We keep hearing the same thing from clinical and research labs: they want a plain 1.5 mL microtube with a conical bottom and a screw cap for storing, freezing, boiling and spinning samples. It's used once, sold capped and sterile. Plan on 10 million a year. I need it to cost us no more than 3 cents, bagged and sterile, and to weigh 1.7 g at most when empty.

It has to work with what labs own. Racks and rotors have holes of 11.0 to 11.6 mm that carry the tube at their top face, 13.5 mm apart in the densest racks, with 41 mm free below that face. Freezer boxes give 50 mm of height for a closed tube. A 200 µL pipette tip (50 mm long, 7 mm across at the top) must reach the last drop. People want to see the sample and write a 4 mm high number on the cap. Samples are watery, up to 1.2 g/mL, and get spun at up to 20,000 g. A closed tube with 1.5 mL in it goes into a -80 °C freezer, or into boiling water for a few minutes, and mustn't leak. Gloved fingers should open and close it with 200 N mm or less, in under two turns. The outside gets wiped with ethanol or dilute bleach. Later we want to sell a version with the cap tied to the tube, without paying for new tube tooling.

We're a mid-sized lab plastics firm: extrusion, thermoforming, blow and injection moulding, printing and a clean packing room, with good toolmakers, rubber and metal parts suppliers and a contract steriliser nearby.

**Design reasoning**

**The hole decides the tube**

The smallest hole is 11.0 mm, so everything below the hanging face must be slimmer than that. I make the barrel 10.6 mm at its top, 0.2 mm clear on each side, tapering to 10.2 mm. With a wall of about 1.1 mm the bore is 8.5 mm where the cap seals. Capacity then has to come from length. A 44 mm tube with a 17.9 mm cone holds about 1.8 mL to the brim. At 1.5 mL the liquid stands about 2.4 mm below the part of the cap that reaches into the bore, and the closed tube keeps about 0.25 mL of air. Ice needs 9% more room, or 0.14 mL, so freezing fits.

A 13.0 mm flange carries the tube. It overlaps the widest hole by 0.7 mm a side and leaves 0.5 mm between neighbours at 13.5 mm pitch. Its underside is 36.6 mm above the tip.

Should the tube also stand on a bench? A skirt round the whole cone, 10.2 mm across with a 0.9 mm wall, adds about 0.37 g of polypropylene and takes the product from 1.5 to 1.9 g, over the limit. A short foot from halfway down the cone is light enough, but it is only about 7 mm wide under a 45 mm tube and tips at about 8°. Both also keep a rotor pocket from supporting the lower cone. I leave the cone bare; the tube lives in racks.

Spinning loads the wall just under the flange. I design for 20,000 g, where each gram pulls with 196 N. The liquid (1.8 g) and the tube below the flange (0.85 g) give 520 N. The wall there is 10.3 mm outside and 8.4 mm inside, 27.8 mm², so its mean stress is about 19 MPa, against a yield of some 30 MPa for polypropylene. The corner needs a blend, but the 11.0 mm hole leaves only 0.35 mm of radius for it. I use an ellipse, 0.3 mm wide and 0.6 mm tall, which reaches 10.9 mm across.

For the tied cap I put a 10.8 mm bead below the flange, ramped from below. A loop can snap over it into a 1.1 mm gap at 10.3 mm diameter. The loop will need a bevel to clear the blend.

**Two seals and no gasket**

A rubber ring in the cap is the obvious seal. At perhaps half a cent it takes a sixth of the cost target, and it means placing 10 million more pieces a year. So the cap seals by its own shape, in two places.

The first is a thin lip that plugs the bore. It is 8.7 mm across, 0.2 mm oversize. With lip and bore each held to 0.03 mm, the press stays between 0.14 and 0.26 mm. A straight 8.5 mm bore would squeeze the lip along its whole length, right up to its stiff root. I flare the top 2.8 mm of the mouth to 8.9 mm instead, about 4°, so the lip enters freely and bears at its free edge. Pressure inside pushes it outward, against the bore.

Cold weakens this seal. High-density polyethylene shrinks more than polypropylene, and I estimate the lip loses 0.05 mm of its press at -80 °C. So a second seal, a bead 0.15 mm high, sits under the cap's roof and lands on the tube's rim. The thread presses it down whatever the lip's fit, and harder as the cap shrinks. It is also the stop: the skirt still clears the flange by 0.35 mm, so it cannot bottom first.

The thread is 11 mm by 2 mm pitch, single start, round and 0.55 mm deep. It leaves 0.7 mm of neck under its root at the seal. Its ridges overlap by 3.0 mm, so the cap comes off in 1.5 turns. The lip first touches 1.45 mm above the seat, when the thread has already caught by three quarters of a turn. The helix angle is 3.5°, against a friction angle of about 11°, so the cap stays put without a catch.

I estimate 75 N round the lip. At a friction of 0.2 and a 4.35 mm radius that is 65 N mm, or about 75 against the flare's slope. Closing to 150 N mm leaves 75 N mm for thread and rim. Their friction arms add up to about 2.3 mm, so the bead is pressed with about 30 N.

**Boiling and the roof**

At 100 °C the water grows by 4% and squeezes the air from 0.25 to 0.19 mL. With heating and steam that makes about 1.7 bar above the outside; I take 2.5 bar. Over the 8.5 mm bore it lifts the cap with 14 N, less than the thread's pull of about 30 N before heating. How much of that pull the hot cap keeps isn't shown and must be measured.

The roof spans 7.3 mm inside the lip. It is 1.0 mm thick at the edge and 1.8 mm in the middle, where the gate dimple leaves 1.5 mm. Taken as an even 1.5 mm disc, freely supported (1.28·p·r²/t²), it sees 1.9 MPa. An even 1.0 mm roof would have 0.7 mm left under the dimple and see 8.7 MPa, too much for polyethylene near boiling.

**Materials, and getting the pieces out of the steel**

The tube is clear medical polypropylene in a radiation-stable grade: the sample shows, boiling is harmless, and it can be gamma sterilised in its bag. The cap is natural high-density polyethylene. It is tougher in the cold and soft enough for the lip to follow the bore. The price is that the closed tube must never be autoclaved.

Extrusion blow moulding would make the tube cheaply, but it cannot hold the bore to 0.03 mm. Both pieces are injection moulded in many-cavity hot-runner tools. The tube is gated at its tip, over a 1.4 mm floor. Two slides form the neck, thread, flange and bead, and end at the small shoulder on top of the barrel. One core forms bore and rim, so no split line crosses a seal. The bore has 0.5° of draft.

Pulling the cap straight off its core would stretch the thread by about 10%, more than this plastic takes cleanly. So a threaded sleeve unscrews out of it, round a fixed centre pin. The cap must not turn with the sleeve, so the mould parts 1.0 mm above the lower ends of the grip ribs and a stripper ring holds the cap by them. The lip's sealing face is straight, without an undercut, so the sleeve can turn out. There are 48 ribs, 0.3 mm high, in two groups with smooth panels between.

Neither piece is bought. For assembly the tube hangs by its flange with its barrel clamped, and a torque-limited chuck screws the cap down from above. Closed height and samples for leaks are checked, then the tubes are bagged and irradiated.

**Check against the brief**

- Holes and racks: fit met, grip in a full rack open. The largest diameter under the flange is 10.9 mm, so the blend has just 0.05 mm a side in the smallest hole and must be gauged. Caps are 13.2 mm wide, so only 0.3 mm stays between them in the densest rack, too little for fingers in a full one. That stays open: we must ask the buyer whether tubes have to be gripped there with every hole filled.
- Depth and height: met, 36.6 mm below the hole's face, where 41 mm is free, and 45.15 mm closed, where boxes give 50 mm.
- Pipette: met. The bore is 42.6 mm deep and about 8.1 mm wide or more down to the cone, which widens upwards faster than the tip does.
- Capacity: met. 1.5 mL leaves about 0.25 mL of air in the closed tube.
- Mass: met, about 1.5 g (tube 1.1, cap 0.4) of the 1.7 g allowed.
- Visible sample: met by the clear tube.
- Writing: met for one or two digits. The flat ring round the dimple is 4.5 mm wide.
- Turns: met, 1.5 against a limit of two.
- Torque: estimated at 110 N mm to open and 150 to close; to be tested. A strong hand can reach 400 N mm, which I estimate flattens the bead's crest and brings the rest of the cap close to yield. The crest must be broadened to bear this before the cap's steel is cut.
- 20,000 g: the mean wall stress of 19 MPa is below the yield of 30 MPa, but creep and the liquid's pressure on an unsupported wall are still to be worked out, and hung by the flange alone the skin of the blend yields. Top speed needs a pocket that supports wall and cone, and the brief promises only a top face to hang from, so this is not met. Before steel is cut for either piece, the flange and the wall under it must be made strong enough to carry the full tube alone, within the limits for capacity and mass. The model doesn't have this change yet: it still shows the flange and wall described above. The cap's own weight, about 75 N at 20,000 g, may also flatten the bead's crest, so the broader one must be sized for it too. To be tested.
- Tightness at -80 °C and in boiling water: to be tested. The lip is held at about 2% strain, so heat and long storage lessen its grip. Polypropylene is brittle in the freezer, so drops need testing too.
- Ethanol and bleach: met; both plastics stand wiping.
- Sterile: to be tested. Gamma is planned, and its dose must be validated.
- Tied cap: to be tested. The bead and gap are there, the loop is still to be designed. That version will hang by its loop, about 1 mm higher.
- Cost: not costed. Two pieces, no gasket, no skirt round the cone and one screwing operation serve it. Resin, tools for 10 million a year, moulding, assembly, bagging and irradiation must be added up against the 3 cents before tools are ordered.

design.py (build123d, millimetres) builds the pieces and their assembly, and ends with product, the parts list, where each made piece names the folder of its shop programs. Its other words: bodies: what moves as one, the first standing still; joints: a tree, each at 0 in the pose drawn; holds_by: the pair that keeps a setting, or hand, or load; stops: copies that meet at the end of a range; order: each copy with the way it comes from, and how far; show: about six seconds of the product at work; stands: false if it is held, hung or bolted down; comes_out: pulls right out; tube: a soft hose that may be pinched shut; yearly: how many are made in a year; spec: the ratings, loads, sizes and flows of such a product.

FILE: design.py
"""1.5 mL conical screw cap microtube: a PP tube, and an HDPE cap that seals with a moulded lip and a bead on the rim."""
from math import isclose, radians, tan

from build123d import *


DRAFT = tan(radians(0.5))  # bore and skirt
STEEP_DRAFT = tan(radians(1))  # ribs and flange faces
EDGE_R = 0.15

# Tube; heights from its tip
TUBE_H = 44.0
TIP_D, TIP_R = 3.7, 0.7
CONE_D, CONE_H = 10.2, 17.9
BARREL_D, BARREL_H = 10.6, 33.8  # tube 1.5, screw-cap kind: goes into an 11.0 rotor hole
GROOVE_D, GROOVE_R = 10.3, 0.1
BEAD_D, BEAD_Z, BEAD_T, BEAD_RAMP = 10.8, 35.0, 0.5, 0.6  # passes that hole by 0.2
FLANGE_D, FLANGE_Z, FLANGE_T = 13.0, 36.6, 1.4
BLEND_W, BLEND_H = 0.3, 0.6  # under the flange, which shares a rotor's load with the wall and cone in their pocket
FLOOR_D, FLOOR_T, FLOOR_R = 2.4, 1.4, 0.7
BORE_D = 8.5  # where the lip seals; bore and lip are gauged in every cavity to 0.03 each way
MOUTH_D, MOUTH_H, MOUTH_R = 8.9, 2.8, 0.1  # a 4 degree flare: it leads the lip in and clears its stiff root

PITCH = 2.0
THREAD_D, THREAD_DEPTH = 11.0, 0.55  # leaves 0.7 of neck wall under the root at the seal
THREAD_PLAY = 0.1  # a side
CLOSING_TURNS, RUN_IN_TURNS = 1.25, 0.25

# Cap; heights from the skirt's lower edge
CAP_D, CAP_H, SKIRT_D, TOP_R = 13.2, 6.8, 12.6, 0.3
SKIRT_CHAMFER = 0.2
DIMPLE_D, DIMPLE_H = 2.9, 0.3
RIB_Z, RIB_SLOPE_H = 0.7, 0.6
RIB_KEY_H = 1.0  # the ribs' lower ends key the cap in its mould while the core unscrews
RIB_ROOT_W, RIB_CREST_W, RIB_SUNK = 0.7, 0.12, 0.1
RIB_STEP, RIBS_IN_GROUP = 6, 24
RIB_GROUPS = 2  # smooth panels lie between them
CAP_TURN = 9  # degrees at which the cap comes to rest
ROOF_T, ROOF_R = 1.0, 0.3
PAD_D, PAD_T, PAD_R = 5.0, 1.8, 1.0  # the roof's thick middle bears 3 x the pressure of a boiled sample
LIP_H, LIP_ROOT_T, LIP_END_T = 3.2, 0.7, 0.6  # as thin as HDPE fills; it bears at its free edge, where it gives
LIP_LEAD_H, LIP_LEAD_W, LIP_R = 0.2, 0.05, 0.1
LIP_PRESS = 0.2  # over the bore's diameter
# Second seal: the thread presses this bead on the rim, whatever the lip's fit, and harder as the cap shrinks in the cold
SEAL_H, SEAL_ROOT_W, SEAL_CREST_W = 0.15, 0.4, 0.1

NECK_Z = FLANGE_Z + FLANGE_T
LAND_Z = TUBE_H - MOUTH_H
RIM_D = THREAD_D - 2 * THREAD_DEPTH
PARTING_Z = RIB_Z + RIB_KEY_H
ROOF_Z = CAP_H - ROOF_T
PAD_Z = CAP_H - PAD_T
CAP_Z = TUBE_H + SEAL_H - ROOF_Z  # the bead seats on the rim before the skirt reaches the flange
LIP_D = BORE_D + LIP_PRESS
LIP_END_D = LIP_D - 2 * (LIP_LEAD_W + LIP_END_T)  # inside
LIP_END_Z = ROOF_Z - LIP_H
SEAL_D = (MOUTH_D + RIM_D) / 2
TURNS = CLOSING_TURNS + RUN_IN_TURNS
NECK_RIDGE_Z = TUBE_H - THREAD_DEPTH  # the bearing flank of the neck's ridge starts here and runs down to the flange
CAP_RIDGE_Z = NECK_RIDGE_Z - TURNS * PITCH - CAP_Z  # the cap's starts here, so that they part after TURNS
THREAD = {"d": THREAD_D, "pitch": PITCH, "starts": 1, "form": "round", "depth": THREAD_DEPTH}
NECK_THREAD = {**THREAD, "male": True, "from": [0, 0, NECK_RIDGE_Z], "to": [0, 0, NECK_Z]}
CAP_THREAD = {**THREAD, "male": False, "from": [0, 0, CAP_RIDGE_Z], "to": [0, 0, ROOF_Z]}


def corner(sketch, point):
    """The sketch's vertex at this (radius, height)."""
    return sketch.vertices().sort_by_distance(point)[0]


def rings(part, d):
    """The part's circular edges of this diameter, lowest first."""
    circles = part.edges().filter_by(GeomType.CIRCLE)
    return circles.filter_by(lambda edge: isclose(2 * edge.radius, d)).sort_by(Axis.Z)


def make_tube():
    with BuildPart() as tube:
        # Cone, barrel and threaded neck
        with BuildSketch(Plane.XZ) as body:
            tip = (TIP_D / 2, 0)
            Polygon((0, 0), tip, (CONE_D / 2, CONE_H), (BARREL_D / 2, BARREL_H),
                    (GROOVE_D / 2, BARREL_H), (GROOVE_D / 2, NECK_Z),
                    (THREAD_D / 2, NECK_Z), (THREAD_D / 2, NECK_RIDGE_Z), (RIM_D / 2, TUBE_H), (0, TUBE_H), align=None)
            fillet(corner(body, tip), TIP_R)
        revolve(axis=Axis.Z)
        # Flange, which the tube hangs by, on an elliptical blend
        with BuildSketch(Plane.XZ) as flange:
            lean = (FLANGE_D - GROOVE_D) / 2 * STEEP_DRAFT
            Polygon((GROOVE_D / 2, FLANGE_Z), (GROOVE_D / 2 + BLEND_W, FLANGE_Z), (FLANGE_D / 2, FLANGE_Z + lean),
                    (FLANGE_D / 2, NECK_Z - lean), (THREAD_D / 2, NECK_Z), (GROOVE_D / 2, NECK_Z), align=None)
            fillet(flange.vertices().group_by(Axis.X)[-1], EDGE_R)
            with Locations((GROOVE_D / 2, FLANGE_Z)):
                Rectangle(BLEND_W, BLEND_H, align=(Align.MIN, Align.MAX))
            with Locations((GROOVE_D / 2 + BLEND_W, FLANGE_Z - BLEND_H)):
                Ellipse(BLEND_W, BLEND_H, mode=Mode.SUBTRACT)
        revolve(axis=Axis.Z)
        # Bead, ramped from below
        with BuildSketch(Plane.XZ) as bead:
            Polygon((GROOVE_D / 2, BEAD_Z - BEAD_RAMP), (BEAD_D / 2, BEAD_Z),
                    (BEAD_D / 2, BEAD_Z + BEAD_T), (GROOVE_D / 2, BEAD_Z + BEAD_T), align=None)
            fillet(bead.vertices().group_by(Axis.X)[-1], GROOVE_R)
        revolve(axis=Axis.Z)
        # Roots of shoulder, bead and neck
        fillet(rings(tube, GROOVE_D).filter_by_position(Axis.Z, BARREL_H, BEAD_Z + BEAD_T), GROOVE_R)
        fillet(rings(tube, THREAD_D)[0], EDGE_R)
        # Bore, with a flared mouth
        with BuildSketch(Plane.XZ) as bore:
            floor = (FLOOR_D / 2, FLOOR_T)
            Polygon((0, FLOOR_T), floor, (BORE_D / 2 - (LAND_Z - CONE_H) * DRAFT, CONE_H),
                    (BORE_D / 2, LAND_Z), (MOUTH_D / 2, TUBE_H), (0, TUBE_H), align=None)
            fillet(corner(bore, floor), FLOOR_R)
        revolve(axis=Axis.Z, mode=Mode.SUBTRACT)
        fillet(rings(tube, MOUTH_D), MOUTH_R)
    return tube.part


def grip_rib():
    """One V rib on +X. It leans in both ways from the parting, and its top slopes into the cap's edge."""
    root, crest = SKIRT_D / 2 - RIB_SUNK, CAP_D / 2
    with BuildPart() as rib:
        with BuildSketch(Plane.XY.offset(PARTING_Z)) as section:
            Polygon((root, -RIB_ROOT_W / 2), (crest, -RIB_CREST_W / 2),
                    (crest, RIB_CREST_W / 2), (root, RIB_ROOT_W / 2), align=None)
        extrude(amount=CAP_H - PARTING_Z, dir=(-STEEP_DRAFT, 0, 1))
        extrude(section.sketch, amount=RIB_KEY_H, dir=(-STEEP_DRAFT, 0, -1))
        with BuildSketch(Plane.XZ):
            Polygon((crest, CAP_H - RIB_SLOPE_H), (crest, CAP_H), (SKIRT_D / 2 - TOP_R, CAP_H), align=None)
        extrude(amount=RIB_ROOT_W, both=True, mode=Mode.SUBTRACT)
    return rib.part


def make_cap():
    rib = grip_rib()
    with BuildPart() as cap:
        # Roof and skirt, drafted both ways from the parting; below its thread the skirt is a plain guide for the neck
        with BuildSketch(Plane.XZ) as shell:
            top = (SKIRT_D / 2 - (CAP_H - PARTING_Z) * DRAFT, CAP_H)
            foot = (SKIRT_D / 2 - PARTING_Z * DRAFT, 0)
            pad, channel = (PAD_D / 2, PAD_Z), (THREAD_D / 2, ROOF_Z)
            guide = THREAD_D / 2 + THREAD_PLAY
            Polygon((0, PAD_Z), pad, (LIP_D / 2 - LIP_ROOT_T, ROOF_Z), channel, (THREAD_D / 2, CAP_RIDGE_Z),
                    (guide, SKIRT_CHAMFER), (guide + SKIRT_CHAMFER, 0), foot, (SKIRT_D / 2, PARTING_Z), top, (0, CAP_H),
                    align=None)
            fillet(corner(shell, top), TOP_R)
            fillet(corner(shell, foot), EDGE_R)
            fillet(corner(shell, pad), PAD_R)
            fillet(corner(shell, channel), ROOF_R)
        revolve(axis=Axis.Z)
        # Lip: its sealing face is straight, so it has no undercut and shrinks clear of the turning core
        with BuildSketch(Plane.XZ):
            Polygon((LIP_D / 2 - LIP_ROOT_T, ROOF_Z), (LIP_END_D / 2, LIP_END_Z), (LIP_D / 2 - LIP_LEAD_W, LIP_END_Z),
                    (LIP_D / 2, LIP_END_Z + LIP_LEAD_H), (LIP_D / 2, ROOF_Z), align=None)
        revolve(axis=Axis.Z)
        fillet(rings(cap, LIP_D - 2 * LIP_ROOT_T), ROOF_R)
        fillet(rings(cap, LIP_D)[-1], LIP_R)
        # Sealing bead over the middle of the rim
        with BuildSketch(Plane.XZ):
            with Locations((SEAL_D / 2, ROOF_Z)):
                Polygon((SEAL_ROOT_W / 2, 0), (-SEAL_ROOT_W / 2, 0),
                        (-SEAL_CREST_W / 2, -SEAL_H), (SEAL_CREST_W / 2, -SEAL_H), align=None)
        revolve(axis=Axis.Z)
        # Grip ribs
        span = (RIBS_IN_GROUP - 1) * RIB_STEP
        for group in range(RIB_GROUPS):
            with PolarLocations(0, RIBS_IN_GROUP, group * 360 / RIB_GROUPS - span / 2, span, endpoint=True):
                add(rib)
        # Dimple for the gate; the matt top round it is left smooth
        with BuildSketch(Plane.XZ):
            with BuildLine():
                TangentArc((0, CAP_H - DIMPLE_H), (DIMPLE_D / 2, CAP_H), tangent=(1, 0))
                Polyline((DIMPLE_D / 2, CAP_H), (0, CAP_H), (0, CAP_H - DIMPLE_H))
            make_face()
        revolve(axis=Axis.Z, mode=Mode.SUBTRACT)
    return cap.part


if __name__ == "__main__":
    assembly = Compound(children=[
        Location((0, 0, 0)) * make_tube(),  # Tube-1
        Location((0, 0, CAP_Z), (0, 0, CAP_TURN)) * make_cap(),  # Cap-1
    ])

OPEN = TURNS * 360
TOUCH_Z = LAND_Z + MOUTH_H * LIP_PRESS / (MOUTH_D - BORE_D)  # where the flare is as wide as the lip
LIP_FREE = round((TOUCH_Z - (CAP_Z + LIP_END_Z + LIP_LEAD_H)) / PITCH * 360)  # degrees from the seat
LIP_IN, LIP_OUT = 75, 55  # N mm just off the seat, from 75 N round the lip, against the flare's slope and with it
EMPTY, FULL = 0.015, 0.03  # weight in newtons
PAIR = ["Cap-1", "Tube-1"]
BY_CAP = {"grip": "Cap-1", "at": [CAP_D / 2, 0, CAP_Z + CAP_H / 2], "source": "worked"}
TWIST = {**BY_CAP, "joint": "unscrew", "hold": "Tube-1", "by": [PAIR]}
RACK = {**BY_CAP, "mate": "tube 1.5 hole", "by": ["weight"]}

product = {
    "name": "1.5 mL conical screw cap microtube",
    "yearly": 10_000_000,
    "pieces": {
        "Tube": {"folder": "tube", "material": "PP medical", "finish": "clear", "threads": [NECK_THREAD]},
        "Cap": {"folder": "cap", "material": "HDPE", "finish": "translucent white plastic", "threads": [CAP_THREAD]},
    },
    "bodies": {"tube": ["Tube-1"], "cap": ["Cap-1"]},
    "joints": [{"name": "unscrew", "type": "screw", "on": "tube", "moves": "cap", "at": [0, 0, TUBE_H], "axis": [0, 0, 1],
                "pitch": PITCH, "range": [0, OPEN], "comes_out": True, "holds_by": PAIR}],
    "stops": [{"joint": "unscrew", "at": 0, "between": PAIR}],
    # The cap is screwed on, and the closed tube is then bagged and gamma sterilised
    "order": [{"put": ["Tube-1"]}, {"put": ["Cap-1"], "from": [0, 0, 1], "travel": 10}],
    "show": [{"move": {"unscrew": OPEN}, "seconds": 3}, {"move": {"unscrew": 0}, "seconds": 3}],
    "stands": False,
    "spec": {
        "size": [CAP_D, FLANGE_D, CAP_Z + CAP_H], "grams": 1.5,
        "mates": [["Tube-1", "tube 1.5"]],
        "wetted": PAIR, "meets": ["water", "ethanol", "bleach"], "rcf": 20000,
        "range_c": [-90, 100],
        "loads": [{"joint": "unscrew", "newton_metres": 0.15}, {"in": "Tube-1", "bar": 2.5}],  # closed full, then boiled
        "acts": [
            {"act": "tube from hole", **RACK, "from": 0, "to": FLANGE_Z, "curve": [[0, EMPTY], [FLANGE_Z, EMPTY]]},
            {"act": "screw cap open", **TWIST, "from": 0, "to": OPEN,
             "curve": [[0, 110], [20, LIP_OUT], [LIP_FREE, 3], [OPEN, 1]]},
            {"act": "pipette in and out", "mate": "tip 200", "hold": "Tube-1", "from": 0, "to": TUBE_H - FLOOR_T, "by": [],
             "curve": [[0, 0], [TUBE_H - FLOOR_T, 0]], "source": "worked"},
            {"act": "screw cap close", **TWIST, "from": OPEN, "to": 0,
             "curve": [[OPEN, 1], [LIP_FREE, 3], [20, LIP_IN], [0, 150]]},
            {"act": "tube into hole", **RACK, "from": FLANGE_Z, "to": 0, "curve": [[FLANGE_Z, -FULL], [0, -FULL]]},
        ],
    },
}
